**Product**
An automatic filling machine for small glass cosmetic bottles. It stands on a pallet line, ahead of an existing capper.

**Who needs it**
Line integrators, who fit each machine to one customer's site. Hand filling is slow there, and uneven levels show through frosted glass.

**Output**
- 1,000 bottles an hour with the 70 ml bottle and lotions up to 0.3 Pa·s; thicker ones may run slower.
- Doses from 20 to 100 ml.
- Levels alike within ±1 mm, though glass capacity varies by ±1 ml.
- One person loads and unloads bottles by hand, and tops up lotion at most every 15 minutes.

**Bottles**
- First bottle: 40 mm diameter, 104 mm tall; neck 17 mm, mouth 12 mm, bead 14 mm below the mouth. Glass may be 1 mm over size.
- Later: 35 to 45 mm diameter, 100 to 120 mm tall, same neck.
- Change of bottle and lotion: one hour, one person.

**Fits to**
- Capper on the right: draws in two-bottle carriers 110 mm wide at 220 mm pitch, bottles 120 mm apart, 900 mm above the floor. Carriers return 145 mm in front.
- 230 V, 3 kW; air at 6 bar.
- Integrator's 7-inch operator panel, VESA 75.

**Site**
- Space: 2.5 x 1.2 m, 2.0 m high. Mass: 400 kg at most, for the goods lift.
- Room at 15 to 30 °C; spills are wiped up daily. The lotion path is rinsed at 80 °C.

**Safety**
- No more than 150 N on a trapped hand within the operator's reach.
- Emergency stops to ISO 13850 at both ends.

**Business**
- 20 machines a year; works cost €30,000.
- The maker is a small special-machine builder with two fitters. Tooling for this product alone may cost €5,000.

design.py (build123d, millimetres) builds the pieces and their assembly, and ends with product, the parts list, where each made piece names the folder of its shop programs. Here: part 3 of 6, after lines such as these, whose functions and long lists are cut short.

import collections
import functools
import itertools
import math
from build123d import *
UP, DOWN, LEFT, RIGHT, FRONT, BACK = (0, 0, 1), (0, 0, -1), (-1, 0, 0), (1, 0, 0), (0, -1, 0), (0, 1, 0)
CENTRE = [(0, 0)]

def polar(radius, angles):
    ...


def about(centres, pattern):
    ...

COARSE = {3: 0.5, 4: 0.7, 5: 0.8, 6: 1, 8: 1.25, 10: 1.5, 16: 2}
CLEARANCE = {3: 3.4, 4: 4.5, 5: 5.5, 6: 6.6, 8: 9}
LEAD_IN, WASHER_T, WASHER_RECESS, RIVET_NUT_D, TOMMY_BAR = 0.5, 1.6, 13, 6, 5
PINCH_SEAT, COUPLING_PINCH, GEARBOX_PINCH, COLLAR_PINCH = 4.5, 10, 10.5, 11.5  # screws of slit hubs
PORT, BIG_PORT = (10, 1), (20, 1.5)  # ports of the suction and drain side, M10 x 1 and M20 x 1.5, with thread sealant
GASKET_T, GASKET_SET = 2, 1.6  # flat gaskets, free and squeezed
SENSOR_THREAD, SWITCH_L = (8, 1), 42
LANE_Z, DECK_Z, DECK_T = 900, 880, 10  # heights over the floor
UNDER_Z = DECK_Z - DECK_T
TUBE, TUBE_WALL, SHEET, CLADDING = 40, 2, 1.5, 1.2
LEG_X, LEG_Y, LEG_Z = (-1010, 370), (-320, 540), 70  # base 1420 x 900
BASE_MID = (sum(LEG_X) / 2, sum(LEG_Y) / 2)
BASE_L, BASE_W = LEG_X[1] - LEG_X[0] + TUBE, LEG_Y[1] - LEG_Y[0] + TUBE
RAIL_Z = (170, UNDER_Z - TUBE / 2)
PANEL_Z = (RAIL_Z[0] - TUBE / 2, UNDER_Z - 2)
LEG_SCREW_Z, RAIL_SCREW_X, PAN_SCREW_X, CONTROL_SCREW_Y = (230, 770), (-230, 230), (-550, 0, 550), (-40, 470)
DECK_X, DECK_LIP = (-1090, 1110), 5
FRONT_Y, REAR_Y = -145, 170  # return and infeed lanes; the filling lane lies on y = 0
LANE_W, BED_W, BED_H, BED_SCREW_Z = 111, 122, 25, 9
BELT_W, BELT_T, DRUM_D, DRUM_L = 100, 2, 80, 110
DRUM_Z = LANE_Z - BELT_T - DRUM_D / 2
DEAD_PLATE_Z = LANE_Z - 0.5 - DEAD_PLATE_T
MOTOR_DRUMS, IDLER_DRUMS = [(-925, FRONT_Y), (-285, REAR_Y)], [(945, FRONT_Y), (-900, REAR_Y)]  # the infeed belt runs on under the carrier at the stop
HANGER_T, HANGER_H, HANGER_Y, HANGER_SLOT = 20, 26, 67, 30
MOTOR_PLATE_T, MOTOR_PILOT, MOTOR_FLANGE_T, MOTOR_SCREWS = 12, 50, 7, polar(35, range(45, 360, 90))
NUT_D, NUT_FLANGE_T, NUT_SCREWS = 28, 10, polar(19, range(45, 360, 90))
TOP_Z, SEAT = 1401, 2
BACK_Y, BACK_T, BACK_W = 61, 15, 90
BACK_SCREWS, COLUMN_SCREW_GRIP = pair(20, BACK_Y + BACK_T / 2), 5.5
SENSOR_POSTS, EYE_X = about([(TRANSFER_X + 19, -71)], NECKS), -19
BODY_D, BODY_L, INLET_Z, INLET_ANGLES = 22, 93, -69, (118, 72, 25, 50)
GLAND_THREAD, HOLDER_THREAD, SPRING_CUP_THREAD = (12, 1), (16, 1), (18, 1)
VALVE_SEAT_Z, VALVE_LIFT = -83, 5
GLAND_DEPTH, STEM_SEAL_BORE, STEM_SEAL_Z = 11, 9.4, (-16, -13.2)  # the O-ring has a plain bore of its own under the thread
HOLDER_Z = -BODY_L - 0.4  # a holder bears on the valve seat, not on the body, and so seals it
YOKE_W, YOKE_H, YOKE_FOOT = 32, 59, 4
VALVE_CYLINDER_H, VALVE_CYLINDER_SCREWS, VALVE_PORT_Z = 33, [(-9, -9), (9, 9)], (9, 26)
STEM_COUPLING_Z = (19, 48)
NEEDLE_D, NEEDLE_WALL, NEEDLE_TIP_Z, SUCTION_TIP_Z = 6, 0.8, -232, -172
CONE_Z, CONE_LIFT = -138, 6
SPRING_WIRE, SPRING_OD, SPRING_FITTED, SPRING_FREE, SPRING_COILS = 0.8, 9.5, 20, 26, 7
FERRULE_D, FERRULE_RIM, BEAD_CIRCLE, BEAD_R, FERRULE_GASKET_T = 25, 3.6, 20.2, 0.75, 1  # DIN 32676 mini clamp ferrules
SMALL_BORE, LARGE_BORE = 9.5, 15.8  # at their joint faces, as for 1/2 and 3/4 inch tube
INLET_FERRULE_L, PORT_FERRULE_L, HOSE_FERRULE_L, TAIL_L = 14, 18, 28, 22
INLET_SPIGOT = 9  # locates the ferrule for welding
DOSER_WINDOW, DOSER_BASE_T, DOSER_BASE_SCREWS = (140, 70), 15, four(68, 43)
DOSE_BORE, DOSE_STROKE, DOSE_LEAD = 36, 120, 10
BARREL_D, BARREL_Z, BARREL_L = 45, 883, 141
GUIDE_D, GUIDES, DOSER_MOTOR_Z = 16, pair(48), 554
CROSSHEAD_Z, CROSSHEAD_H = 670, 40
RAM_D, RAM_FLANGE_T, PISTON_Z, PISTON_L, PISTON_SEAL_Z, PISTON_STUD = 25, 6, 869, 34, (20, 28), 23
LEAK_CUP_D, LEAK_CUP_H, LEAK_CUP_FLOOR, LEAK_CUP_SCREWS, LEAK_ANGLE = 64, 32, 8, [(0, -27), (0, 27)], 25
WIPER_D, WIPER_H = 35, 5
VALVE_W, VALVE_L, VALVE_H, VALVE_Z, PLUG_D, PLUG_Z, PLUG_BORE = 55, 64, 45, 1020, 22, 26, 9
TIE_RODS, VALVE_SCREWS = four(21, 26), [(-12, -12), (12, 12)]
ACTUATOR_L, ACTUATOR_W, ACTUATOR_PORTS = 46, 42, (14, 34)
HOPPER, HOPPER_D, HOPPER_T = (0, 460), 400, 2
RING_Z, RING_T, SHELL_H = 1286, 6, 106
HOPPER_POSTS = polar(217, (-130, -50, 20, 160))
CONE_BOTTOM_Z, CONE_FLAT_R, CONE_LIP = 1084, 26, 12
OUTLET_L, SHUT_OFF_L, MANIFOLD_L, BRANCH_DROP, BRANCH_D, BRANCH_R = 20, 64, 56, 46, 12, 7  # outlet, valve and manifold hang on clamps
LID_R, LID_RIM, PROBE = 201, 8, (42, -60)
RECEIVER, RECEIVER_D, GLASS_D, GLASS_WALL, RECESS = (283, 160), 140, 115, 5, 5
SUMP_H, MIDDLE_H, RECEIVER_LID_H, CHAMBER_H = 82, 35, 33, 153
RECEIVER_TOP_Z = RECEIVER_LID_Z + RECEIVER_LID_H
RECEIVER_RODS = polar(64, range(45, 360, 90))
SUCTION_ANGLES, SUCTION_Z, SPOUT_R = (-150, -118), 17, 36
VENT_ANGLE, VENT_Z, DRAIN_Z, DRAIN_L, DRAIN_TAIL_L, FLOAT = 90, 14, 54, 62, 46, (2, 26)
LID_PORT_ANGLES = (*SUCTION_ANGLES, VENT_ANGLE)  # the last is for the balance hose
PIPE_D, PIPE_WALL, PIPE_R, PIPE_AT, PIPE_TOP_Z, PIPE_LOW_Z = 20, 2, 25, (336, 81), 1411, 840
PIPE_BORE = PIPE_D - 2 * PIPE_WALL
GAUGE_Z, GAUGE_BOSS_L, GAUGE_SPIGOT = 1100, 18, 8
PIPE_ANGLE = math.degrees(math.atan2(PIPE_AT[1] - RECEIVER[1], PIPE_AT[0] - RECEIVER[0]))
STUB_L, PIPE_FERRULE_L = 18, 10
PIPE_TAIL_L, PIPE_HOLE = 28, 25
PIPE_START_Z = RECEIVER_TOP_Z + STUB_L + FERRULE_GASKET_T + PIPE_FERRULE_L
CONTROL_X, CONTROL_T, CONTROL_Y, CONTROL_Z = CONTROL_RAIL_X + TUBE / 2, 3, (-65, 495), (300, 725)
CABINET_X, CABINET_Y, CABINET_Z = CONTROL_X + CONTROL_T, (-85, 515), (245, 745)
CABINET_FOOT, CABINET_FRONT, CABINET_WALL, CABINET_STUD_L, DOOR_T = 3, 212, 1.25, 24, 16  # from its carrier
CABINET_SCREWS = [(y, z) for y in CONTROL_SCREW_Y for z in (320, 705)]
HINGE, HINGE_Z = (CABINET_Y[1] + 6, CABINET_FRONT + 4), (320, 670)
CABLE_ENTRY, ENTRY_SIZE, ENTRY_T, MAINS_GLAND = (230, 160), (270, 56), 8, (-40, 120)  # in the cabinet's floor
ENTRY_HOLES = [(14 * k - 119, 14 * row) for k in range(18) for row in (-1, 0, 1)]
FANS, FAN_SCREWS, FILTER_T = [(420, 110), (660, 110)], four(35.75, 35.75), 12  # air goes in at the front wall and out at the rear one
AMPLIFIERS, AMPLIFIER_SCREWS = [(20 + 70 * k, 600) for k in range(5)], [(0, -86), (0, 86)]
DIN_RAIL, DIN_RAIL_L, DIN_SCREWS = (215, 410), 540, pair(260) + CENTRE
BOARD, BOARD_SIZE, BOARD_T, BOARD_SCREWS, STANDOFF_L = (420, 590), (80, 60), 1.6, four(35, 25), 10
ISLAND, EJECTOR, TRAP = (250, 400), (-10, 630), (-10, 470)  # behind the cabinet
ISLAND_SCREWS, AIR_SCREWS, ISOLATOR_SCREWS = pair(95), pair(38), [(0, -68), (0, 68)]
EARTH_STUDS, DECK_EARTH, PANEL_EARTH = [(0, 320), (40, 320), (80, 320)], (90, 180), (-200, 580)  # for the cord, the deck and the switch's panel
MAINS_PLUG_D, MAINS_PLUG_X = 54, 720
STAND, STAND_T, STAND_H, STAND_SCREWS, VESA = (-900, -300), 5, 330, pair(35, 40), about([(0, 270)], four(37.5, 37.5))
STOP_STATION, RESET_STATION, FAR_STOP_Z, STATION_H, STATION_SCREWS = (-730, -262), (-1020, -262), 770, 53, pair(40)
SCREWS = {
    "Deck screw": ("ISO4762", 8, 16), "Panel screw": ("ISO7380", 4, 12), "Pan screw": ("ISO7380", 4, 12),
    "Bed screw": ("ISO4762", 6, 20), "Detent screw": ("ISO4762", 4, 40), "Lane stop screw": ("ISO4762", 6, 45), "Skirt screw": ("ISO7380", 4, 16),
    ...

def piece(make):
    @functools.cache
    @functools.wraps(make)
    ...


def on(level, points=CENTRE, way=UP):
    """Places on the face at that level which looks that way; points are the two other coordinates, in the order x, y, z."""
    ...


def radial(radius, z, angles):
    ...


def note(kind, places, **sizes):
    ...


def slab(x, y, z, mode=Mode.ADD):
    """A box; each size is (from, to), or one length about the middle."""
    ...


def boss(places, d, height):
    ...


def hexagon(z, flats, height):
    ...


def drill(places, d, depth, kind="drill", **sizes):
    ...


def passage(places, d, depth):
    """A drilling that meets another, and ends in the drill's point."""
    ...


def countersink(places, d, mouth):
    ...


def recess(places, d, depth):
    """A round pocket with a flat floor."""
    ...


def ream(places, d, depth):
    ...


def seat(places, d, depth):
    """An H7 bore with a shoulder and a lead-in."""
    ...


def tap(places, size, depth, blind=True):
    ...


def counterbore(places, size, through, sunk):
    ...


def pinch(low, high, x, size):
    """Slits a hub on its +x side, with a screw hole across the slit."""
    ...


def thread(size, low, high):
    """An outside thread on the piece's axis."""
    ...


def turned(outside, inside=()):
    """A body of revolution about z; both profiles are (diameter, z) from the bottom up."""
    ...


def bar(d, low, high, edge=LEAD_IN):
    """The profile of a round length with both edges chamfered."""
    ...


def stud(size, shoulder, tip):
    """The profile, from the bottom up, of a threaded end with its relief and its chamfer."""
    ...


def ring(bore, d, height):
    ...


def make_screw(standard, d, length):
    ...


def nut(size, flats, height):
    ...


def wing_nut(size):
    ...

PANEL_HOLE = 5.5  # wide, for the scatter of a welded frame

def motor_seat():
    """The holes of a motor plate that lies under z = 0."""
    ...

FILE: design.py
@piece
def make_sensor_clamp():
    with BuildPart() as clamp:
        slab((EYE_X - 9, 13), 18, 16)
        fillet(clamp.edges().filter_by(Axis.Z), 2)
        ream(on(8), 10, 16)
        tap(on(9, [(EYE_X, 0)], BACK), SENSOR_THREAD, 18, blind=False)
        tap(on(13, way=RIGHT), 4, 9, blind=False)
    return clamp.part


# Nozzles

def valve_body():
    turned(bar(BODY_D, -BODY_L, 0))
    drill(on(0), 6.2, 32)
    recess(on(0), STEM_SEAL_BORE, -STEM_SEAL_Z[0])
    recess(on(0), 11, GLAND_DEPTH)
    countersink(on(-GLAND_DEPTH), STEM_SEAL_BORE, STEM_SEAL_BORE + LEAD_IN)
    drill(on(0), GLAND_THREAD[0], GLAND_DEPTH - 3, "tap", pitch=GLAND_THREAD[1])
    drill(on(-BODY_L, way=DOWN), 10, 63, "recess")
    recess(on(-BODY_L, way=DOWN), 15, BODY_L + VALVE_SEAT_Z + 5)  # seat
    drill(on(-BODY_L, way=DOWN), HOLDER_THREAD[0], 10, "tap", pitch=HOLDER_THREAD[1])


@piece
def make_nozzle_body():
    with BuildPart() as body:
        valve_body()
        drill(radial(BODY_D / 2, INLET_Z, [0]), INLET_SPIGOT, 9)
    return body.part


@piece
def make_level_body():
    with BuildPart() as body:
        valve_body()
        tap(radial(BODY_D / 2, INLET_Z, [0]), PORT, 7)
    return body.part


@piece
def make_valve_seat():
    with BuildPart() as valve_seat:
        turned(bar(14.9, 0, 5, 0.3))
        drill(on(5), 4, 5)
        countersink(on(5), 4, 6)
    return valve_seat.part


@piece
def make_stem_seal():
    return o_ring(6, 2)


@piece
def make_gland():
    nose, tip, top = STEM_SEAL_BORE - 0.1, STEM_SEAL_Z[1], YOKE_FOOT + 6
    with BuildPart() as gland:
        turned([(nose - 0.4, tip), (nose, tip + 0.2), (nose, -6.5)] + stud(GLAND_THREAD, YOKE_FOOT, -6.5) + [(16, YOKE_FOOT), (16, top)])
        drill(on(top), 6.2, top - tip)
        with BuildSketch(Plane.XY.offset(tip)):
            RegularPolygon(7, 6, major_radius=False)
        extrude(amount=top - tip, mode=Mode.INTERSECT)
    return gland.part


@piece
def make_valve_stem():
    tip, top = VALVE_SEAT_Z + 3, STEM_COUPLING_Z[0]
    with BuildPart() as stem:
        turned([(2, tip), (6, tip + 2), (6, top)] + stud(5, top, top + 9))
    return stem.part


@piece
def make_stem_coupling():
    """Stem and piston rod go in with thread lock."""
    low, high = STEM_COUPLING_Z
    with BuildPart() as coupling:
        ends = bar(11, low, high)
        turned(ends[:2] + [(11, low + 8)] + bar(18, low + 8, high - 8) + [(11, high - 8)] + ends[2:])
        tap(on(high) + on(low, way=DOWN), 5, 11)
        drill(on(high), 4.2, high - low)
        drill(radial(9, (low + high) / 2, [270]), 4, 18)  # for a tommy bar
    return coupling.part


@piece
def make_yoke():
    with BuildPart() as yoke:
        slab(YOKE_W, YOKE_W, (0, YOKE_H))
        slab(YOKE_W, (-YOKE_W, YOKE_W / 2 - 4.5), (YOKE_FOOT, YOKE_H - 7), Mode.SUBTRACT)
        drill(on(YOKE_H), 19, 7)
        drill(on(0, way=DOWN), 12.2, YOKE_FOOT)
        tap(on(YOKE_H, VALVE_CYLINDER_SCREWS), 3, 7, blind=False)
    return yoke.part


@piece
def make_valve_cylinder():
    with BuildPart() as body:
        with BuildSketch() as section:
            Rectangle(YOKE_W, YOKE_W)
            chamfer(section.vertices(), 2.5)
            with Locations((-7, -YOKE_W / 2), (-YOKE_W / 2, 0)):
                Circle(2, mode=Mode.SUBTRACT)  # switch grooves
        extrude(amount=VALVE_CYLINDER_H)
        drill(on(25), 16, 8.5 + VALVE_LIFT)  # the stem seats 1 before the stroke ends
        drill(on(0, way=DOWN), 8.1, 13)
        drill(on(VALVE_CYLINDER_H, VALVE_CYLINDER_SCREWS), CLEARANCE[3], VALVE_CYLINDER_H)
        recess(on(VALVE_CYLINDER_H, VALVE_CYLINDER_SCREWS), 6.5, 3.5)
        tap(on(YOKE_W / 2, [(0, z) for z in VALVE_PORT_Z], RIGHT), 5, 5, blind=False)
    return body.part


@piece
def make_valve_piston():
    shoulder = STEM_COUPLING_Z[1] - YOKE_H
    with BuildPart() as piston:
        turned([(5, shoulder - 8), (5, shoulder), (8, shoulder), (8, 12.5), (15.9, 12.5), (15.9, 25 - VALVE_LIFT)])
        thread(5, shoulder - 8, shoulder)
    return piston.part


def holder_spigot():
    return stud(HOLDER_THREAD, HOLDER_Z, VALVE_SEAT_Z - 2) + [(14.5, VALVE_SEAT_Z)]


@piece
def make_needle_holder():
    with BuildPart() as holder:
        turned(bar(BODY_D, -110, HOLDER_Z) + holder_spigot())
        note("knurl", on(HOLDER_Z), d=BODY_D, depth=12)
        drill(on(VALVE_SEAT_Z), NEEDLE_D, 110 + VALVE_SEAT_Z, "ream")
    return holder.part


@piece
def make_needle():
    return ring(NEEDLE_D - 2 * NEEDLE_WALL, NEEDLE_D, VALVE_SEAT_Z - NEEDLE_TIP_Z)


@piece
def make_level_holder():
    end = CONE_Z + CONE_LIFT
    with BuildPart() as holder:
        turned(stud(SPRING_CUP_THREAD, -125, end) + bar(24, -125, -115) + [(14, -115), (14, -105)] + bar(24, -105, HOLDER_Z) + holder_spigot())
        note("knurl", on(HOLDER_Z), d=24, depth=11)
        note("knurl", on(-115), d=24, depth=10)
        drill(on(VALVE_SEAT_Z), NEEDLE_D, VALVE_SEAT_Z - CONE_Z - SPRING_FITTED, "ream")
        recess(on(end, way=DOWN), 11, SPRING_FITTED - CONE_LIFT)
    return holder.part


@piece
def make_suction_tube():
    return ring(NEEDLE_D - 2 * NEEDLE_WALL, NEEDLE_D, VALVE_SEAT_Z - SUCTION_TIP_Z)


@piece
def make_spring_cup():
    with BuildPart() as cup:
        turned([(17, CONE_Z - 5), (BODY_D, CONE_Z - 2.5), (BODY_D, -125)])
        drill(on(-125), 14.25, 18)
        recess(on(-125), 17, 16)
        drill(on(-125), SPRING_CUP_THREAD[0], 9, "tap", pitch=SPRING_CUP_THREAD[1])
    return cup.part


@piece
def make_neck_cone():
    """Sits on the bottle's mouth; air follows the sucked liquid through the gap round the tube."""
    with BuildPart() as cone:
        turned([(9, -12), (14, -7), (14, -3), (16.6, -3), (16.6, 0)])
        drill(on(0), 6.5, 12)
    return cone.part


@piece
def make_cone_spring():
    return ring(SPRING_OD - 2 * SPRING_WIRE, SPRING_OD, SPRING_FITTED)


# Pipe fittings; a ferrule's joint face has the 25 mm flange, the gasket's groove and the 20 degree back of DIN 32676

def ferrule(shank, face, bore, mouth):
    """Its shank's profile runs up to the flange; the bore opens out to its gasket's."""
    d, rim = shank[-1][0], face - FERRULE_RIM
    turned(shank + [(d, rim - (FERRULE_D - d) / 2 * math.tan(math.radians(20))), (FERRULE_D, rim), (FERRULE_D, face)])
    drill(on(face), *bore)
    if mouth > bore[0]:
        countersink(on(face), bore[0], mouth)
    with Locations((0, 0, face)):
        Torus(BEAD_CIRCLE / 2, BEAD_R, mode=Mode.SUBTRACT)
    note("groove", on(face), d=BEAD_CIRCLE, radius=BEAD_R)


def barb(d, root, tip):
    """The profile, from the bottom up, of a tail that points down."""
    return [(d - 0.5, tip), (d + 1, tip + 4), (d + 1, tip + 5), (d, tip + 5), (d, root), (d + 3.8, root)]


def barbed_ferrule(d, bore, length, mouth):
    with BuildPart() as part:
        ferrule(barb(d, -12, -length), 0, (bore, length), mouth)
    return part.part


def weld_ferrule(length):
    with BuildPart() as part:
        ferrule([(PIPE_D, -length)], 0, (PIPE_BORE, length), LARGE_BORE)
    return part.part


@piece
def make_inlet_ferrule():
    with BuildPart() as part:
        ferrule([(INLET_SPIGOT - 0.7, -6), (INLET_SPIGOT - 0.1, -5.7), (INLET_SPIGOT - 0.1, 0), (13, 0)], INLET_FERRULE_L, (6, INLET_FERRULE_L + 6), SMALL_BORE)
    return part.part


@piece
def make_port_ferrule():
    with BuildPart() as part:
        ferrule([(12.9, -SEAT)], PORT_FERRULE_L, (SMALL_BORE, PORT_FERRULE_L + SEAT), SMALL_BORE)
    return part.part


@piece
def make_hose_ferrule():
    return barbed_ferrule(8, 6, HOSE_FERRULE_L, SMALL_BORE)


@piece
def make_feed_ferrule():
    return barbed_ferrule(BRANCH_D, SMALL_BORE, HOSE_FERRULE_L, SMALL_BORE)


@piece
def make_vacuum_ferrule():
    with BuildPart() as part:
        ferrule(stud(BIG_PORT, 0, -18) + [(21, 0)], STUB_L, (14, STUB_L + 18), LARGE_BORE)
    return part.part


@piece
def make_drain_ferrule():
    with BuildPart() as part:
        ferrule(stud(BIG_PORT, 0, -18) + [(21, 0)], DRAIN_L, (14, 20, "recess"), LARGE_BORE)  # takes the check valve
        drill(on(DRAIN_L), 11, DRAIN_L + 18)
    return part.part


@piece
def make_drain_tail():
    return barbed_ferrule(16, 13, DRAIN_TAIL_L, LARGE_BORE)


@piece
def make_pipe_ferrule():
    return weld_ferrule(PIPE_FERRULE_L)


def clamp_gasket(bore):
    with BuildPart() as gasket:
        turned([(FERRULE_D, -0.1), (FERRULE_D, FERRULE_GASKET_T + 0.1)], [(bore, -0.1), (bore, FERRULE_GASKET_T + 0.1)])
        with Locations((0, 0, 0), (0, 0, FERRULE_GASKET_T)):
            Torus(BEAD_CIRCLE / 2, BEAD_R)
    return gasket.part


@piece
def make_ferrule_gasket():
    return clamp_gasket(LARGE_BORE)


@piece
def make_small_ferrule_gasket():
    return clamp_gasket(SMALL_BORE)


def clamp_jaw(side):
    rim = FERRULE_RIM + FERRULE_GASKET_T / 2
    flank = [(d, rim + (FERRULE_D - d) / 2 * math.tan(math.radians(20))) for d in (26, 22)] + [(22, 7)]
    turned(bar(33, -7, 7, 2), [(d, -z) for d, z in reversed(flank)] + flank)
    boss(on(-4, [(-18, 0)]), 9, 8)  # hinge
    slab((15, 25), 12, 8)
    slab(60, side, 14, Mode.INTERSECT)


@piece
def make_ferrule_clamp():
    with BuildPart() as clamp:
        clamp_jaw((-20, 0))
        boss(on(-6, [(21, 0)], FRONT), 7, 10)
        with BuildSketch(Plane.XY.offset(-1.5)), Locations((21, -16)):
            SlotOverall(16, 7)  # wing nut
        extrude(amount=3)
    return clamp.part


@piece
def make_ferrule_clamp_half():
    with BuildPart() as half:
        clamp_jaw((0, 20))
    return half.part


@piece
def make_hose_sleeve():
    """Crimped on its fitting's collar and over a pressure hose."""
    return ring(11.8, 13.5, 18)


@piece
def make_feed_sleeve():
    return ring(BRANCH_D + 3.8, BRANCH_D + 5.5, 18)


@piece
def make_hose_tail():
    with BuildPart() as tail:
        turned([(9, -5.5), (10, -5), (10, 0), (10, 5), (11.8, 5), (11.8, 8), (8, 8), (8, 16), (9, 16), (7.5, TAIL_L)])
        hexagon(0, 12, 5)
        drill(on(TAIL_L), 6, TAIL_L + 5.5)
        thread(PORT, -5.5, 0)
    return tail.part


# Dosers

GUIDE_Z = (DOSER_MOTOR_Z + MOTOR_PLATE_T - SEAT, DECK_Z + SEAT)


@piece
def make_doser_base():
    with BuildPart() as base:
        with BuildSketch():
            RectangleRounded(156, 100, 6)
        extrude(amount=DOSER_BASE_T)
        seat(on(DOSER_BASE_T), BARREL_D + 0.2, DECK_Z + DOSER_BASE_T - BARREL_Z)
        recess(on(BARREL_Z - DECK_Z), DOSE_BORE + 2, BARREL_Z - DECK_Z)
        seat(on(0, GUIDES, DOWN), GUIDE_D, SEAT)
        counterbore(on(DOSER_BASE_T, GUIDES), 6, DOSER_BASE_T, DOSER_BASE_T - COLUMN_SCREW_GRIP)
        drill(on(DOSER_BASE_T, DOSER_BASE_SCREWS), CLEARANCE[6], DOSER_BASE_T)
        tap(on(DOSER_BASE_T, TIE_RODS), 5, DOSER_BASE_T, blind=False)
        tap(on(0, LEAK_CUP_SCREWS, DOWN), 4, 9.5)
    return base.part


@piece
def make_leak_cup():
    """Closes the barrel's lower end round the ram; what passes the piston runs off by its hose."""
    with BuildPart() as cup:
        turned(bar(LEAK_CUP_D, 0, LEAK_CUP_H), [(RAM_D + 1, 0), (RAM_D + 1, LEAK_CUP_FLOOR - WIPER_H), (WIPER_D, LEAK_CUP_FLOOR - WIPER_H), (WIPER_D, LEAK_CUP_FLOOR - LEAD_IN),
                                                (WIPER_D + 2 * LEAD_IN, LEAK_CUP_FLOOR), (44, LEAK_CUP_FLOOR), (44, LEAK_CUP_H)])
        tap(radial(LEAK_CUP_D / 2, LEAK_CUP_FLOOR + 5.5, [LEAK_ANGLE]), PORT, 11, blind=False)
        drill(on(0, LEAK_CUP_SCREWS, DOWN), CLEARANCE[4], LEAK_CUP_H)
    return cup.part


@piece
def make_ram_wiper():
    with BuildPart() as wiper:
        turned([(WIPER_D + 0.2, 0), (WIPER_D + 0.2, WIPER_H), (RAM_D + 5, WIPER_H), (RAM_D + 1, 8)], [(RAM_D + 2, 0), (RAM_D + 2, 4), (RAM_D - 0.6, 8)])
    return wiper.part


@piece
def make_doser_motor_plate():
    with BuildPart() as plate:
        slab(124, 60, (-MOTOR_PLATE_T, 0))
        motor_seat()
        seat(on(-MOTOR_PLATE_T, GUIDES, DOWN), GUIDE_D, SEAT)
        counterbore(on(0, GUIDES), 6, MOTOR_PLATE_T, MOTOR_PLATE_T - COLUMN_SCREW_GRIP)
    return plate.part


@piece
def make_guide_shaft():
    with BuildPart() as shaft:
        turned(bar(GUIDE_D, 0, GUIDE_Z[1] - GUIDE_Z[0]))
        tap(on(GUIDE_Z[1] - GUIDE_Z[0]) + on(0, way=DOWN), 6, 15)
    return shaft.part


@piece
def make_guide_ball_bush():
    return ring(GUIDE_D + 0.06, NUT_D - 0.03, 37)  # bonded in with retaining compound


@piece
def make_stop_collar():
    with BuildPart() as collar:
        turned(bar(32, 0, 12), [(GUIDE_D, 0), (GUIDE_D, 12)])
        pinch(0, 12, COLLAR_PINCH, 4)
    return collar.part


@piece
def make_crosshead():
    with BuildPart() as crosshead:
        slab(132, 50, (0, CROSSHEAD_H))
        seat(on(0, GUIDES + CENTRE, DOWN), NUT_D, CROSSHEAD_H)
        tap(on(CROSSHEAD_H, NUT_SCREWS) + on(0, NUT_SCREWS, DOWN), 5, 12)
    return crosshead.part


@piece
def make_ram():
    length = PISTON_Z - CROSSHEAD_Z - CROSSHEAD_H
    with BuildPart() as ram:
        turned([(27, -1.5), (NUT_D - 0.06, -1), (NUT_D - 0.06, 0)] + bar(48, 0, RAM_FLANGE_T) + [(RAM_D, RAM_FLANGE_T), (RAM_D, length - 2), (RAM_D - 1.5, length)] + stud(10, length, length + PISTON_STUD))
        drill(on(-1.5, way=DOWN), 18, 135)  # room for the ball screw
        drill(on(0, NUT_SCREWS, DOWN), CLEARANCE[5], RAM_FLANGE_T)
    return ram.part


@piece
def make_dosing_piston():
    d = DOSE_BORE - 0.4  # still free in a 90 degree rinse
    grooves = [p for z in PISTON_SEAL_Z for p in ((d, z - 2), (31.2, z - 2), (31.2, z + 2), (d, z + 2))]
    with BuildPart() as piston:
        turned([(d - 1, 0), (d, 0.5), *grooves, (d, PISTON_L - 1), (d - 2, PISTON_L)])
        recess(on(0, way=DOWN), 8.5, PISTON_STUD + 5.5)
        drill(on(0, way=DOWN), 10, PISTON_STUD + 2.5, "tap", pitch=COARSE[10])
    return piston.part


def o_ring(bore, cord):
    with BuildPart() as seal:
        Torus((bore + cord) / 2, cord / 2)
    return seal.part


@piece
def make_piston_seal():
    return o_ring(31, 3)


@piece
def make_plug_seal():
    return o_ring(18.5, 2)


@piece
def make_dosing_barrel():
    with BuildPart() as barrel:
        lip = BARREL_L + GASKET_SET  # meets the valve block, and so sets the gasket's squeeze
        turned(bar(BARREL_D, 0, BARREL_L) + [(DOSE_BORE + 2, BARREL_L), (DOSE_BORE + 2, lip)], [(DOSE_BORE + 2, 0), (DOSE_BORE, 3), (DOSE_BORE, lip)])
    return barrel.part


@piece
def make_barrel_gasket():
    return ring(DOSE_BORE + 3, BARREL_D - 1, GASKET_T)


@piece
def make_valve_block():
    floor = BARREL_Z + BARREL_L + GASKET_SET - VALVE_Z
    with BuildPart() as block:
        slab(VALVE_W, VALVE_L, (0, VALVE_H))
        seat(on(0, way=DOWN), BARREL_D + 0.2, floor)
        drill(on(floor, way=DOWN), PLUG_BORE, PLUG_Z - floor - 8)
        ream(on(VALVE_W / 2, [(0, PLUG_Z)], RIGHT), PLUG_D, VALVE_W)
        countersink(on(-VALVE_W / 2, [(0, PLUG_Z)], LEFT), PLUG_D, PLUG_D + 2 * LEAD_IN)  # one of the plug's O-rings goes in at each mouth
        ports = on(VALVE_L / 2, [(0, PLUG_Z)], BACK) + on(-VALVE_L / 2, [(0, PLUG_Z)], FRONT)
        drill(ports, SMALL_BORE, VALVE_L / 2 - 8)
        recess(ports, 13, SEAT)  # a ferrule is welded into each
        drill(on(0, TIE_RODS, DOWN), CLEARANCE[5], VALVE_H)
        screws = about([(0, PLUG_Z)], VALVE_SCREWS)
        tap(on(VALVE_W / 2, screws, RIGHT) + on(-VALVE_W / 2, screws, LEFT), 4, 9)
    return block.part


PLUG_SEAL_Z = (-19, 19)  # far enough out that neither has to pass a port


@piece
def make_valve_plug():
    """Its elbow passage joins the barrel to the nozzle, or after a quarter turn to the hopper. It grows with its block when hot, and is plated against galling."""
    d, end = PLUG_D - 0.04, VALVE_W / 2 - 0.3
    with BuildPart() as plug:
        ends = bar(d, -end, end)
        turned(ends[:2] + [p for z in PLUG_SEAL_Z for p in ((d, z - 1.4), (18.7, z - 1.4), (18.7, z + 1.4), (d, z + 1.4))] + ends[2:])
        passage(radial(PLUG_D / 2, 0, [180, 270]), PLUG_BORE, PLUG_D / 2 + 2)
        slab(PLUG_D, 4.2, (-end, 5 - end), Mode.SUBTRACT)  # slot for the actuator's blade
    return plug.part


@piece
def make_valve_cover():
    with BuildPart() as cover:
        with BuildSketch():
            RectangleRounded(36, 36, 6)
        extrude(amount=3)
        drill(on(3, VALVE_SCREWS), CLEARANCE[4], 3)
    return cover.part


@piece
def make_rotary_actuator():
    """Its face lies on z = 0, its body below."""
    with BuildPart() as case:
        slab(ACTUATOR_W, ACTUATOR_W, (-ACTUATOR_L, 0))
        chamfer(case.edges().filter_by(Axis.Z), 3)
        drill(on(-8), 24, ACTUATOR_L - 16)
        drill(on(0), 10.1, 8)
        counterbore(on(-ACTUATOR_L, VALVE_SCREWS, DOWN), 4, ACTUATOR_L, 3)
        tap(on(ACTUATOR_W / 2, [(0, -z) for z in ACTUATOR_PORTS], RIGHT), 5, 5, blind=False)
    return case.part


@piece
def make_actuator_vane():
    with BuildPart() as vane:
        turned([(23.8, 8.1 - ACTUATOR_L), (23.8, -8.1), (10, -8.1), (10, 0)])
        slab(9, 4.15, (0, 5))
    return vane.part


def tie_rod(d, length):
    with BuildPart() as rod:
        turned(bar(d, 0, length))
        thread(d, 0, 12)
        thread(d, length - 20, length)
    return rod.part


DOSER_ROD_Z = DECK_Z + 3


@piece
def make_doser_tie_rod():
    return tie_rod(5, VALVE_Z + VALVE_H + 7 - DOSER_ROD_Z)


@piece
def make_tie_rod_nut():
    return wing_nut(5)


# Hopper

HOPPER_R = HOPPER_D / 2 - HOPPER_T
CONE_INSIDE = [(0, 0), (CONE_FLAT_R, 0), (HOPPER_R, RING_Z - CONE_BOTTOM_Z - CONE_LIP), (HOPPER_R, RING_Z - CONE_BOTTOM_Z)]
LID_INSIDE = [(0, 0), (LID_R + 3, 0), (LID_R + 3, LID_RIM)]
SPIN_R = 4


def spun(inside, hole):
    """A dish of sheet round the profile (radius, z) of its mandrel."""
    with BuildSketch(Plane.XZ) as half:
        with BuildLine():
            FilletPolyline((hole / 2, 0), *inside[1:], radius=SPIN_R)
            offset(amount=HOPPER_T, side=Side.RIGHT)
        make_face()
    revolve(half.sketch, Axis.Z)


@piece
def make_hopper_cone():
    with BuildPart() as cone:
        spun(CONE_INSIDE, PIPE_BORE)
    return cone.part


@piece
def make_hopper_lid():
    """Drawn as it is spun, rim up."""
    with BuildPart() as lid:
        spun(LID_INSIDE, CLEARANCE[6])
        drill(on(0, [(PROBE[0], -PROBE[1])]), 12.5, HOPPER_T)
    return lid.part


@piece
def make_hopper_shell():
    return ring(2 * HOPPER_R, HOPPER_D, SHELL_H)


@piece
def make_hopper_ring():
    with BuildPart() as plate:
        with BuildSketch():
            Circle(HOPPER_D / 2 + 8)
            for x, y in HOPPER_POSTS:
                SlotCenterPoint((0.95 * x, 0.95 * y), (x, y), 26)
            Circle(HOPPER_R, mode=Mode.SUBTRACT)  # flush with the wall
        extrude(amount=RING_T)
        drill(on(RING_T, HOPPER_POSTS), 10, RING_T)
    return plate.part


OUTLET_Z, BRANCH_ANGLES, LEVER_Y = CONE_BOTTOM_Z - HOPPER_T - OUTLET_L, (180, 90), 28
SHUT_OFF_Z = OUTLET_Z - FERRULE_GASKET_T - SHUT_OFF_L / 2


@piece
def make_hopper_outlet():
    return weld_ferrule(OUTLET_L)


@piece
def make_hopper_valve():
    """Its bore runs along z, its stem along y."""
    with BuildPart() as body:
        ferrule([(34, 0), (34, 16), (PIPE_D, 20)], SHUT_OFF_L / 2, (LARGE_BORE, SHUT_OFF_L / 2), LARGE_BORE)
        mirror(about=Plane.XY)
        boss(on(14, way=BACK), 30, LEVER_Y - 14)
        boss(on(LEVER_Y, [(7, -10), (-10, 7)], BACK), 4, 4)  # stops of the lever
        Sphere(13, mode=Mode.SUBTRACT)
        drill(on(LEVER_Y, way=BACK), 8.1, LEVER_Y)
    return body.part


@piece
def make_hopper_valve_ball():
    """With its stem and lever; drawn open."""
    with BuildPart() as ball:
        Sphere(12.95)
        boss(on(10, way=BACK), 8, LEVER_Y - 7)
        with BuildSketch(Plane.XZ.offset(-LEVER_Y - 0.2)):
            SlotCenterPoint((0, -25), (0, 0), 10)
        extrude(amount=-3)
        drill(on(13), LARGE_BORE, 26)
    return ball.part


@piece
def make_feed_manifold():
    with BuildPart() as manifold:
        ferrule([(PIPE_D - 3, -MANIFOLD_L), (PIPE_D, 1.5 - MANIFOLD_L)], 0, (PIPE_BORE, BRANCH_DROP + BRANCH_D / 2 + 0.5, "recess"), LARGE_BORE)
        drill(radial(PIPE_D / 2, -BRANCH_DROP, BRANCH_ANGLES), BRANCH_D, 5)
    return manifold.part


@piece
def make_feed_branch():
    """Its end, z = 0, is welded into the manifold."""
    with BuildPart() as branch:
        turned(barb(BRANCH_D, -12, -HOSE_FERRULE_L) + [(BRANCH_D + 3.8, -8), (BRANCH_D - 0.1, -8), (BRANCH_D - 0.1, 0)])
        drill(on(0), SMALL_BORE, HOSE_FERRULE_L)
    return branch.part


@piece
def make_hopper_post():
    with BuildPart() as post:
        turned(bar(20, 0, RING_Z - DECK_Z))
        tap(on(RING_Z - DECK_Z) + on(0, way=DOWN), 8, 14)
        drill(radial(10, 30, [0]), TOMMY_BAR, 20)
    return post.part


@piece
def make_lid_knob():
    with BuildPart() as knob:
        turned(stud(6, 0, -10) + bar(12, 0, 32, 1))
    return knob.part


@piece
def make_knob_nut():
    return nut(6, 10, 5.2)


PROBE_H = 105


@piece
def make_level_probe():
    with BuildPart() as probe:
        turned([(6, -190), (6, -12), (12, -12), (12, 0), (30, 0), (30, 7), (13, 11), (13, PROBE_H - 1), (11, PROBE_H)])
        thread((12, 1), -12, 0)
    return probe.part


@piece
def make_probe_nut():
    return nut((12, 1), 18, 6)

# Vacuum receiver

def receiver_plate(height, top, bottom):
    turned(bar(RECEIVER_D, 0, height, 1))
    recess(on(height) * top + on(0, way=DOWN) * bottom, GLASS_D + 1.5, RECESS)
    drill(on(height, RECEIVER_RODS), CLEARANCE[6], min(height, 45))


@piece
def make_receiver_sump():
    floor = SUMP_H - RECESS
    with BuildPart() as sump:
        receiver_plate(SUMP_H, True, False)
        drill(on(0, RECEIVER_RODS, DOWN), CLEARANCE[6], 45)
        drill(on(floor), 20, floor - DRAIN_Z + 10)
        drill(radial(RECEIVER_D / 2, DRAIN_Z, [0]), 18.5, RECEIVER_D / 2 - 2)
        drill(radial(RECEIVER_D / 2, DRAIN_Z, [0]), BIG_PORT[0], 22, "tap", pitch=BIG_PORT[1])
        drill(on(floor, [FLOAT]), 9, floor)
        drill(on(floor, [FLOAT]), PORT[0], 14, "tap", pitch=PORT[1])
    return sump.part


@piece
def make_receiver_middle():
    """The lower chamber is a lock: its valve joins it to the upper one while it fills, and to the air while it drains."""
    floor, web = MIDDLE_H - RECESS, MIDDLE_H - 2 * RECESS
    with BuildPart() as plate:
        receiver_plate(MIDDLE_H, True, True)
        tap(on(floor), BIG_PORT, web, blind=False)
        passage(radial(RECEIVER_D / 2, VENT_Z, [VENT_ANGLE]), 9, 34)
        drill(radial(RECEIVER_D / 2, VENT_Z, [VENT_ANGLE]), PORT[0], 14, "tap", pitch=PORT[1])
        drill(on(RECESS, polar(40, [VENT_ANGLE]), DOWN), CLEARANCE[6], VENT_Z - RECESS)
    return plate.part


@piece
def make_receiver_lid():
    with BuildPart() as lid:
        receiver_plate(RECEIVER_LID_H, False, True)
        tap(on(RECEIVER_LID_H), BIG_PORT, RECEIVER_LID_H - RECESS, blind=False)
        ports = radial(RECEIVER_D / 2, SUCTION_Z, LID_PORT_ANGLES)
        passage(ports, 9, RECEIVER_D / 2 - SPOUT_R + 5)
        drill(ports, PORT[0], 14, "tap", pitch=PORT[1])
        spouts = on(RECESS, polar(SPOUT_R, LID_PORT_ANGLES), DOWN)
        drill(spouts, 7.8, SUCTION_Z - RECESS)
        countersink(spouts, 7.8, 9)
    return lid.part


@piece
def make_receiver_glass():
    return ring(GLASS_D - 2 * GLASS_WALL, GLASS_D, CHAMBER_H + 2 * (RECESS - GASKET_SET))


@piece
def make_glass_gasket():
    return ring(GLASS_D - 2 * GLASS_WALL - 3, GLASS_D + 1, GASKET_T)


@piece
def make_receiver_rod():
    return tie_rod(6, RECEIVER_TOP_Z + 16 - UNDER_Z)


@piece
def make_wing_nut():
    return wing_nut(6)


SUCTION_ELBOW = (13, 20)  # its hose leaves so far out, and so far down


@piece
def make_suction_elbow():
    out, down = SUCTION_ELBOW
    with BuildPart() as elbow:
        turned([(10, -11), (10, 0)] + bar(16, 0, 22, 2))
        boss(on(0, [(0, out)], FRONT), 9, down)
        drill(on(-11, way=DOWN), 6.5, out + 15)
        drill(on(-down, [(0, out)], FRONT), 6, down)
        thread(PORT, -11, 0)
    return elbow.part


def bent_tube(points, radius, d, wall, ports=()):
    with BuildPart() as tube:
        with BuildLine(Plane.XZ):
            FilletPolyline(*points, radius=radius)
        with BuildSketch():
            Circle(d / 2)
            Circle(d / 2 - wall, mode=Mode.SUBTRACT)
        sweep()
        note("bent", on(0), points=points, radius=radius, d=d, wall=wall)
        for port in ports:
            drill([port], GAUGE_SPIGOT, d / 2)
    return tube.part


@piece
def make_receiver_spout():
    (x, z), = polar(24, [-60])
    return bent_tube([(0, 0), (0, -42), (x, z - 42)], 24, 8, 1)


@piece
def make_vacuum_pipe():
    span, rise = math.dist(RECEIVER, PIPE_AT), PIPE_TOP_Z - PIPE_START_Z
    gauge = Pos(span, 0) * radial(PIPE_D / 2, GAUGE_Z - PIPE_START_Z, [-PIPE_ANGLE])[0]
    return bent_tube([(0, 0), (0, rise), (span, rise), (span, PIPE_LOW_Z - PIPE_START_Z)], PIPE_R, PIPE_D, PIPE_WALL, [gauge])


@piece
def make_pipe_tail():
    bore, tip = PIPE_BORE - 0.3, -PIPE_TAIL_L
    with BuildPart() as tail:
        turned([(9.5, tip), (11, tip + 4), (11, tip + 5), (10, tip + 5), (10, -6), (PIPE_D, -6), (PIPE_D, 0), (bore, 0), (bore, 2.5), (bore - 1, 3)])
        drill(on(3), 8, PIPE_TAIL_L + 3)
    return tail.part


@piece
def make_pipe_grommet():
    """Keeps spills out of the controls below."""
    with BuildPart() as grommet:
        turned([(PIPE_HOLE + 0.5, -DECK_T), (PIPE_HOLE + 0.5, 0), (PIPE_HOLE + 6, 0), (PIPE_HOLE + 4, 2)], [(PIPE_D - 0.4, -DECK_T), (PIPE_D - 0.4, 2)])
    return grommet.part


@piece
def make_gauge_boss():
    with BuildPart() as gauge_boss:
        turned([(GAUGE_SPIGOT - 0.1, -2.5), (GAUGE_SPIGOT - 0.1, 0)] + bar(PIPE_D, 0, GAUGE_BOSS_L))
        drill(on(GAUGE_BOSS_L), 5, GAUGE_BOSS_L + 2.5)
        recess(on(GAUGE_BOSS_L), 9, 13)
        drill(on(GAUGE_BOSS_L), PORT[0], 10, "tap", pitch=PORT[1])
    return gauge_boss.part


@piece
def make_gauge_plug():
    with BuildPart() as plug:
        turned([(9, -8), (10, -7.5), (10, 0), (14, 0), (14, 3)])
        thread(PORT, -8, 0)
        with BuildSketch(Plane.XY.offset(3)):
            RegularPolygon(2.5, 6, major_radius=False)
        extrude(amount=-5, mode=Mode.SUBTRACT)
    return plug.part


@piece
def make_check_valve():
    with BuildPart() as valve:
        turned([(20, -18), (20, 0), (20, 6), (16, 8), (16, 22)])
        hexagon(0, 24, 6)
        drill(on(22), 10, 40)
        thread(BIG_PORT, -18, 0)
    return valve.part


@piece
def make_drain_check_valve():
    return ring(9, 14.2, 18)  # over its ribs


VENT_L, VENT_TAIL_L = 42, 26


@piece
def make_vent_valve():
    with BuildPart() as valve:
        turned([(10, -11), (10, 0), (14, 0), (14, 6)] + bar(22, 6, VENT_L, 1.5))
        boss(on(0, [(0, SUCTION_ELBOW[0])], BACK), 9, VENT_TAIL_L)
        drill(on(-11, way=DOWN), 5, 28)
        drill(on(VENT_TAIL_L, [(0, SUCTION_ELBOW[0])], BACK), 4.5, VENT_TAIL_L)
        thread(PORT, -11, 0)
    return valve.part


@piece
def make_float_switch():
    with BuildPart() as switch:
        turned([(10, -11), (10, 0), (16, 0), (16, 5), (8, 5), (8, 26)] + bar(38, 26, 52, 6) + [(8, 52), (8, 118), (14, 118), (14, 122)])
        thread(PORT, -11, 0)
    return switch.part


# Controls

CONTROL_SCREWS = [(y, z) for y in CONTROL_SCREW_Y for z in RAIL_Z]
DRY_SCREWS = about(AMPLIFIERS, AMPLIFIER_SCREWS)
AIR_SIDE_SCREWS = about([ISLAND], ISLAND_SCREWS) + about([EJECTOR, TRAP], AIR_SCREWS)
EAR_T = 3


@piece
def make_cabinet_carrier():
    """Two uprights and a band; the cabinet hangs on its one side, the air gear on the other."""
    height = (PANEL_Z[0] + 5, PANEL_Z[1] - 3)
    with BuildPart() as plate:
        slab((CONTROL_Y[0], 40), height, (0, CONTROL_T))
        slab((CONTROL_Y[1] - 50, CONTROL_Y[1]), height, (0, CONTROL_T))
        slab(CONTROL_Y, (ISLAND[1] - 35, ISLAND[1] + 35), (0, CONTROL_T))
        fillet(plate.edges().filter_by(Axis.Z), 5)
        drill(on(CONTROL_T, CONTROL_SCREWS), PANEL_HOLE, CONTROL_T)
        drill(on(CONTROL_T, CABINET_SCREWS), 7, CONTROL_T)
        tap(on(CONTROL_T, AIR_SIDE_SCREWS), 4, CONTROL_T, blind=False)
    return plate.part


CABINET_WALLS = on(CABINET_Y[0], FANS[:1], LEFT) + on(CABINET_Y[1], FANS[1:], RIGHT)
ENTRY_SEAT, GLAND_SEAT = (on(CABINET_Z[0], [at], FRONT) for at in (CABLE_ENTRY, MAINS_GLAND))


def cabinet_box(inset, depth, mode=Mode.ADD):
    slab(*[(low + inset, high - inset) for low, high in (CABINET_Y, CABINET_Z)], depth, mode)


@piece
def make_cabinet():
    """Its roof and back are closed; the cables come up through its floor."""
    with BuildPart() as cabinet:
        cabinet_box(0, (CABINET_FOOT, CABINET_FRONT))
        cabinet_box(CABINET_WALL, (CABINET_FOOT + CABINET_WALL, CABINET_FRONT - CABINET_WALL), Mode.SUBTRACT)
        cabinet_box(15, (CABINET_STUD_L, CABINET_FRONT), Mode.SUBTRACT)
        boss(on(0, CABINET_SCREWS), 16, CABINET_STUD_L)
        tap(on(0, CABINET_SCREWS, DOWN) + on(CABINET_STUD_L, CABINET_SCREWS), 6, 10, blind=False)
        drill(CABINET_WALLS, 76, CABINET_WALL)
        drill([wall * spot for wall in CABINET_WALLS for spot in on(0, FAN_SCREWS)], CLEARANCE[4], CABINET_WALL)
        drill(GLAND_SEAT, 20.5, CABINET_WALL)
        with BuildSketch(*ENTRY_SEAT):
            RectangleRounded(*ENTRY_SIZE, 8)
        extrude(amount=-CABINET_WALL, mode=Mode.SUBTRACT)
        for z in HINGE_Z:
            slab((CABINET_Y[1], HINGE[0] + DOOR_T), (z - 25, z + 25), (CABINET_FRONT - 3, CABINET_FRONT - 0.7))
            slab((HINGE[0] + DOOR_T - 4, HINGE[0] + DOOR_T), (z - 25, z + 25), (CABINET_FRONT - 3, CABINET_FRONT + DOOR_T))  # stops the open door
            boss(on(z - 25, [HINGE], BACK), 10, 15)
            boss(on(z - 25, [HINGE], BACK), 5, 35)  # the door is hung on these pins
    return cabinet.part


@piece
def make_cabinet_door():
    front, lock = CABINET_FRONT + DOOR_T, [(CABINET_Y[0] + 40, sum(CABINET_Z) / 2)]
    with BuildPart() as door:  # its foamed seal and the lock's tongue are left off
        cabinet_box(0, (CABINET_FRONT, front))
        cabinet_box(CABINET_WALL, (CABINET_FRONT, front - CABINET_WALL), Mode.SUBTRACT)
        boss(on(front, lock), 28, 4)
        drill(on(front + 4, lock), 12, 3)
        for z in HINGE_Z:
            slab((CABINET_Y[1], HINGE[0]), (z - 10, z + 10), (HINGE[1] - 2, HINGE[1] + 2))
            boss(on(z - 10, [HINGE], BACK), 9, 20)
            drill(on(z - 10, [HINGE], FRONT), 5.1, 20)
    return door.part


@piece
def make_control_plate():
    with BuildPart() as plate:
        slab(CONTROL_Y, CONTROL_Z, (0, CONTROL_T))
        fillet(plate.edges().filter_by(Axis.Z), 5)
        drill(on(CONTROL_T, CABINET_SCREWS), 7, CONTROL_T)
        tap(on(CONTROL_T, DRY_SCREWS + about([DIN_RAIL], DIN_SCREWS) + EARTH_STUDS), 4, CONTROL_T, blind=False)
        tap(on(CONTROL_T, about([BOARD], BOARD_SCREWS)), 3, CONTROL_T, blind=False)
    return plate.part


@piece
def make_cable_entry():
    """Each cable pierces a membrane of its own; the membranes are drawn open"""
    length, width = ENTRY_SIZE
    with BuildPart() as plate:
        for grow, low, high in ((0.6, 3 - ENTRY_T, 0), (8, 0, 3)):
            with BuildSketch(Plane.XY.offset(low)):
                RectangleRounded(length + grow, width + grow, 8 + grow / 2)
            extrude(amount=high - low)
        drill(on(3, ENTRY_HOLES), 7.5, ENTRY_T)
    return plate.part


AMPLIFIER_D, AMPLIFIER_SOCKETS = 110, {"encoder": 64, "motor": 32, "torque off": 0, "bus": -32, "mains": -64}


@piece
def make_servo_amplifier():
    with BuildPart() as amplifier:
        slab(45, 184, (0, EAR_T))
        slab(45, 160, (0, AMPLIFIER_D - 8))
        with Locations((20, 0, 50)), GridLocations(1, 14, 1, 10):
            Box(8, 6, 70, mode=Mode.SUBTRACT)  # heat sink
        for y in AMPLIFIER_SOCKETS.values():
            slab(30, (y - 10, y + 10), (0, AMPLIFIER_D))
        drill(on(EAR_T, AMPLIFIER_SCREWS), 5, EAR_T)
    return amplifier.part


@piece
def make_din_rail():
    with BuildPart() as rail:  # EN 60715, 35 x 7.5
        slab(DIN_RAIL_L, 27, (0, 7.5))
        slab(DIN_RAIL_L, 35, (6.5, 7.5))
        slab(DIN_RAIL_L, 25, (1, 7.5), Mode.SUBTRACT)
        drill(on(1, DIN_SCREWS), 5, 1)
    return rail.part


DIN_SIZES = {"Breaker": (36, 84, 75), "Mains filter": (45, 90, 75), "Contactor": (45, 80, 90), "Power supply": (63, 124, 115),
             "Safety relay": (45, 100, 112), "Plc": (150, 90, 85), "Terminals": (104, 56, 52)}


def din_device(name):
    width, height, depth = DIN_SIZES[name]
    with BuildPart() as device:
        slab(width, height, (4, depth - 15))
        slab(width, 0.55 * height, (4, depth))
        slab(width, 35, (6.5, 7.5), Mode.SUBTRACT)  # its clip takes the rail's lips
        slab(width, 33.6, (0, 7.5), Mode.SUBTRACT)
    return device.part


@piece
def make_breaker():
    return din_device("Breaker")


@piece
def make_mains_filter():
    return din_device("Mains filter")


@piece
def make_contactor():
    return din_device("Contactor")


@piece
def make_power_supply():
    return din_device("Power supply")


@piece
def make_safety_relay():
    return din_device("Safety relay")


@piece
def make_plc():
    return din_device("Plc")


@piece
def make_terminals():
    return din_device("Terminals")


@piece
def make_brake_board():
    with BuildPart() as board:
        slab(*BOARD_SIZE, (0, BOARD_T))
        drill(on(BOARD_T, BOARD_SCREWS), 3.2, BOARD_T)
    return board.part


@piece
def make_board_standoff():
    with BuildPart() as standoff:
        hexagon(0, 5.5, STANDOFF_L)
        boss(on(0, way=DOWN), 3, 5)
        thread(3, -5, 0)
        tap(on(STANDOFF_L), 3, 8, blind=False)
    return standoff.part


@piece
def make_earth_terminal():
    with BuildPart() as tag:
        boss(on(0), 9, 1)
        slab((0, 16), 5, (0, 1))
        slab((9, 16), 5, (0, 5))
        drill(on(1), 4.3, 1)
    return tag.part


ISLAND_VALVES, ISLAND_D = [(16 * k - 64, 0) for k in range(9)], 50


@piece
def make_valve_island():
    with BuildPart() as island:
        slab(204, 60, (0, EAR_T))
        slab(176, 90, (0, 24))
        for x, _ in ISLAND_VALVES:
            slab((x - 7, x + 7), 80, (0, ISLAND_D))
        drill(on(EAR_T, ISLAND_SCREWS), 5, EAR_T)
    return island.part


AIR_HEAD, AIR_AXIS = 56, 25


def air_device(bowl, knob):
    """A ported head on a wall bracket, with a bowl under it and a knob or silencer on top."""
    with BuildPart() as device:
        slab(90, 24, (0, EAR_T))
        slab(AIR_HEAD, 40, (0, 2 * AIR_AXIS))
        boss(on(-20, [(0, AIR_AXIS)], FRONT), 38, bowl)
        boss(on(20, [(0, AIR_AXIS)], BACK), 28, knob)
        drill(on(EAR_T, AIR_SCREWS), 5, EAR_T)
    return device.part


@piece
def make_air_unit():
    return air_device(55, 55)


@piece
def make_vacuum_ejector():
    return air_device(70, 12)


@piece
def make_vacuum_trap():
    return air_device(85, 4)


ISOLATOR_H, ISOLATOR_D, CORD_GLAND_X = 120, 70, 22


@piece
def make_isolator():
    """A switch in a box of its own; the cord comes in by the gland below, and goes on by the one through the panel."""
    with BuildPart() as box:
        with BuildSketch():
            RectangleRounded(80, ISOLATOR_H, 6)
        extrude(amount=ISOLATOR_D)
        slab(20, ISOLATOR_H + 30, (0, EAR_T))
        drill(on(EAR_T, ISOLATOR_SCREWS), 5, EAR_T)
        boss(on(-ISOLATOR_H / 2, [(CORD_GLAND_X, ISOLATOR_D / 2)], FRONT) + on(0, way=DOWN), 20, 20)
    return box.part


@piece
def make_isolator_grip():
    with BuildPart() as grip:
        with BuildSketch():
            RectangleRounded(64, 64, 6)
        extrude(amount=6)
        boss(on(6), 46, 8)
        slab(12, 52, (14, 32))
    return grip.part


def bulkhead(size, flats, bore):
    with BuildPart() as part:
        turned([(size[0], -10), (size[0], 5), (flats - 1, 5), (flats - 1, 18), (bore + 4, 24)])
        hexagon(0, flats, 5)
        drill(on(24), bore, 34)
        thread(size, -10, 0)
    return part.part


@piece
def make_mains_plug():
    with BuildPart() as plug:
        turned([(18, 0), (30, 4), (30, 22), (44, 40), (44, 78), (MAINS_PLUG_D, 80), (MAINS_PLUG_D, 86), (43.5, 86), (43.5, 122)])
        recess(on(122), 37, 36)
        boss(on(86, polar(8.5, (30, 150, 270))), 5, 33)
    return plug.part


@piece
def make_earth_nut():
    return nut(4, 7, 3.2)


@piece
def make_toothed_washer():
    return ring(4.3, 8, 0.5)


@piece
def make_cable_gland():
    return bulkhead((20, 1.5), 24, 10)


@piece
def make_cable_gland_nut():
    return nut((20, 1.5), 24, 3)


@piece
def make_air_inlet():
    return bulkhead((16, 1.5), 19, 8)


@piece
def make_air_inlet_nut():
    return nut((16, 1.5), 19, 2.8)


@piece
def make_cabinet_fan():
    with BuildPart() as fan:
        with BuildSketch():
            RectangleRounded(80, 80, 4)
            Circle(38, mode=Mode.SUBTRACT)
            Circle(17)
            Rectangle(78, 3)
            Rectangle(3, 78)
        extrude(amount=-25)
        tap(on(0, FAN_SCREWS), 4, 10, blind=False)
    return fan.part


@piece
def make_fan_filter():
    with BuildPart() as louvre:  # its mat is left off
        with BuildSketch():
            RectangleRounded(92, 92, 5)
            with GridLocations(8, 1, 8, 1):
                Rectangle(4, 60, mode=Mode.SUBTRACT)
        extrude(amount=FILTER_T)
        drill(on(FILTER_T, FAN_SCREWS), CLEARANCE[4], FILTER_T)
        recess(on(FILTER_T, FAN_SCREWS), 9, FILTER_T - EAR_T)
    return louvre.part


STAND_W, STAND_FOOT, STAND_R = 110, 60, 6


@piece
def make_panel_stand():
    with BuildPart() as stand:
        with BuildSketch(Plane.YZ) as section:
            Polygon((0, 0), (STAND_FOOT, 0), (STAND_FOOT, STAND_T), (STAND_T, STAND_T), (STAND_T, STAND_H), (0, STAND_H), align=None)
            fillet(section.vertices().sort_by_distance((STAND_T, STAND_T))[0], STAND_R)
            fillet(section.vertices().sort_by_distance((0, 0))[0], STAND_R + STAND_T)
        extrude(amount=STAND_W / 2, both=True)
        drill(on(STAND_T, STAND_SCREWS), CLEARANCE[6], STAND_T)
        drill(on(STAND_T, VESA, BACK), CLEARANCE[4], STAND_T)  # VESA 75
    return stand.part


TOUCH_Z = (195, 345)


@piece
def make_touch_panel():
    with BuildPart() as panel:
        slab(204, (-36, 0), TOUCH_Z)
        fillet(panel.edges().filter_by(Axis.Y), 6)
        slab(156, (-36, -35), (TOUCH_Z[0] + 30, TOUCH_Z[1] - 28), Mode.SUBTRACT)
        tap(on(0, VESA, BACK), 4, 8, blind=False)
    return panel.part


def button_box():
    with BuildPart() as box:
        with BuildSketch():
            RectangleRounded(68, 68, 6)
        extrude(amount=STATION_H)
        slab(92, 20, (0, EAR_T))
        drill(on(STATION_H), 22, 15)
        drill(on(EAR_T, STATION_SCREWS), 5, EAR_T)
    return box.part


@piece
def make_emergency_stop_box():
    return button_box()


@piece
def make_reset_box():
    return button_box()


@piece
def make_reset_button():
    with BuildPart() as button:
        turned([(22, -15), (22, 0), (29, 0), (29, 10), (27, 12)])
        recess(on(12), 23, 1)
    return button.part


@piece
def make_emergency_stop_button():
    with BuildPart() as button:
        turned([(22, -15), (22, 16), (40, 20), (40, 27), (30, 31)])
    return button.part


# Copies. A unit is a named place that pieces are set out from; a unit that moves has the name of its joint.

HERE = [Location()]
PLACED, KINDS = {}, {}


def place(name, shape, units, places):
    KINDS[name] = shape
    first = sum(kind == name for _, kind, _ in PLACED.values()) + 1
    made = [(unit, name, base * spot * shape) for unit, base in units.items() for spot in places]
    PLACED.update({f"{name}-{first + k}": entry for k, entry in enumerate(made)})
    return [shape for _, _, shape in made]


def copies(make, units, places=HERE):
    return place(make.__name__[5:].replace("_", " ").capitalize(), make(), units, places)


def screws(name, units, places):
    return place(name, make_screw(*SCREWS[name]), units, places)


def part_of(units, name="", spot=Location()):
    return {f"{unit} {name}".strip(): base * spot for unit, base in units.items()}


def twisted(units, angles):
    return {unit: base * Rot(0, 0, a) for (unit, base), a in zip(units.items(), angles)}


def among(units, start):
    return {unit: base for unit, base in units.items() if unit.startswith(start)}


def within(bases, places):
    return [base * spot for base in bases for spot in places]


def levels(*heights, at=CENTRE):
    return [spot for z in heights for spot in on(z, at)]


def on_column_rail(*heights):
    return [Plane((0, BACK_Y, z), x_dir=UP, z_dir=FRONT).location for z in heights]


def numbered(name, places):
    return {f"{name} {k + 1}": spot for k, spot in enumerate(places)}


HALF_TURN = [Location(), Rot(0, 0, 180)]
FRAME, ON_DECK = {"frame": Location()}, {"frame": Pos(0, 0, DECK_Z)}
BASE = {"frame": Pos(*BASE_MID)}
PANEL_X = (LEG_X[0] - TUBE / 2 - CLADDING, LEG_X[1] + TUBE / 2 + SHEET)
LONG_PANELS = within(HALF_TURN, on(-BASE_W / 2, way=FRONT))
SKIRT = {"frame": on(FRONT_Y - BED_W / 2, [(DECK_X[0], DECK_Z)], FRONT)[0]}

DRUMS, IDLERS = ({f"{lane} {name}": on(y, [(x, DRUM_Z)], BACK)[0] for lane, (x, y) in zip(("return", "infeed"), spots)}
                 for name, spots in (("drum", MOTOR_DRUMS), ("idler", IDLER_DRUMS)))
DRUM_HANGERS, IDLER_HANGERS = (part_of(units, "mount", Rot(90, 0, 0)) for units in (DRUMS, IDLERS))
HANGER_PAIR = within(HALF_TURN, [Pos(0, HANGER_Y)])
IDLER_BEARINGS = levels(-DRUM_L / 2, DRUM_L / 2 - 10)
DEAD_PLATES = [spot * turn for spot, turn in zip(on(DEAD_PLATE_Z, MOTOR_DRUMS), HALF_TURN[::-1])]
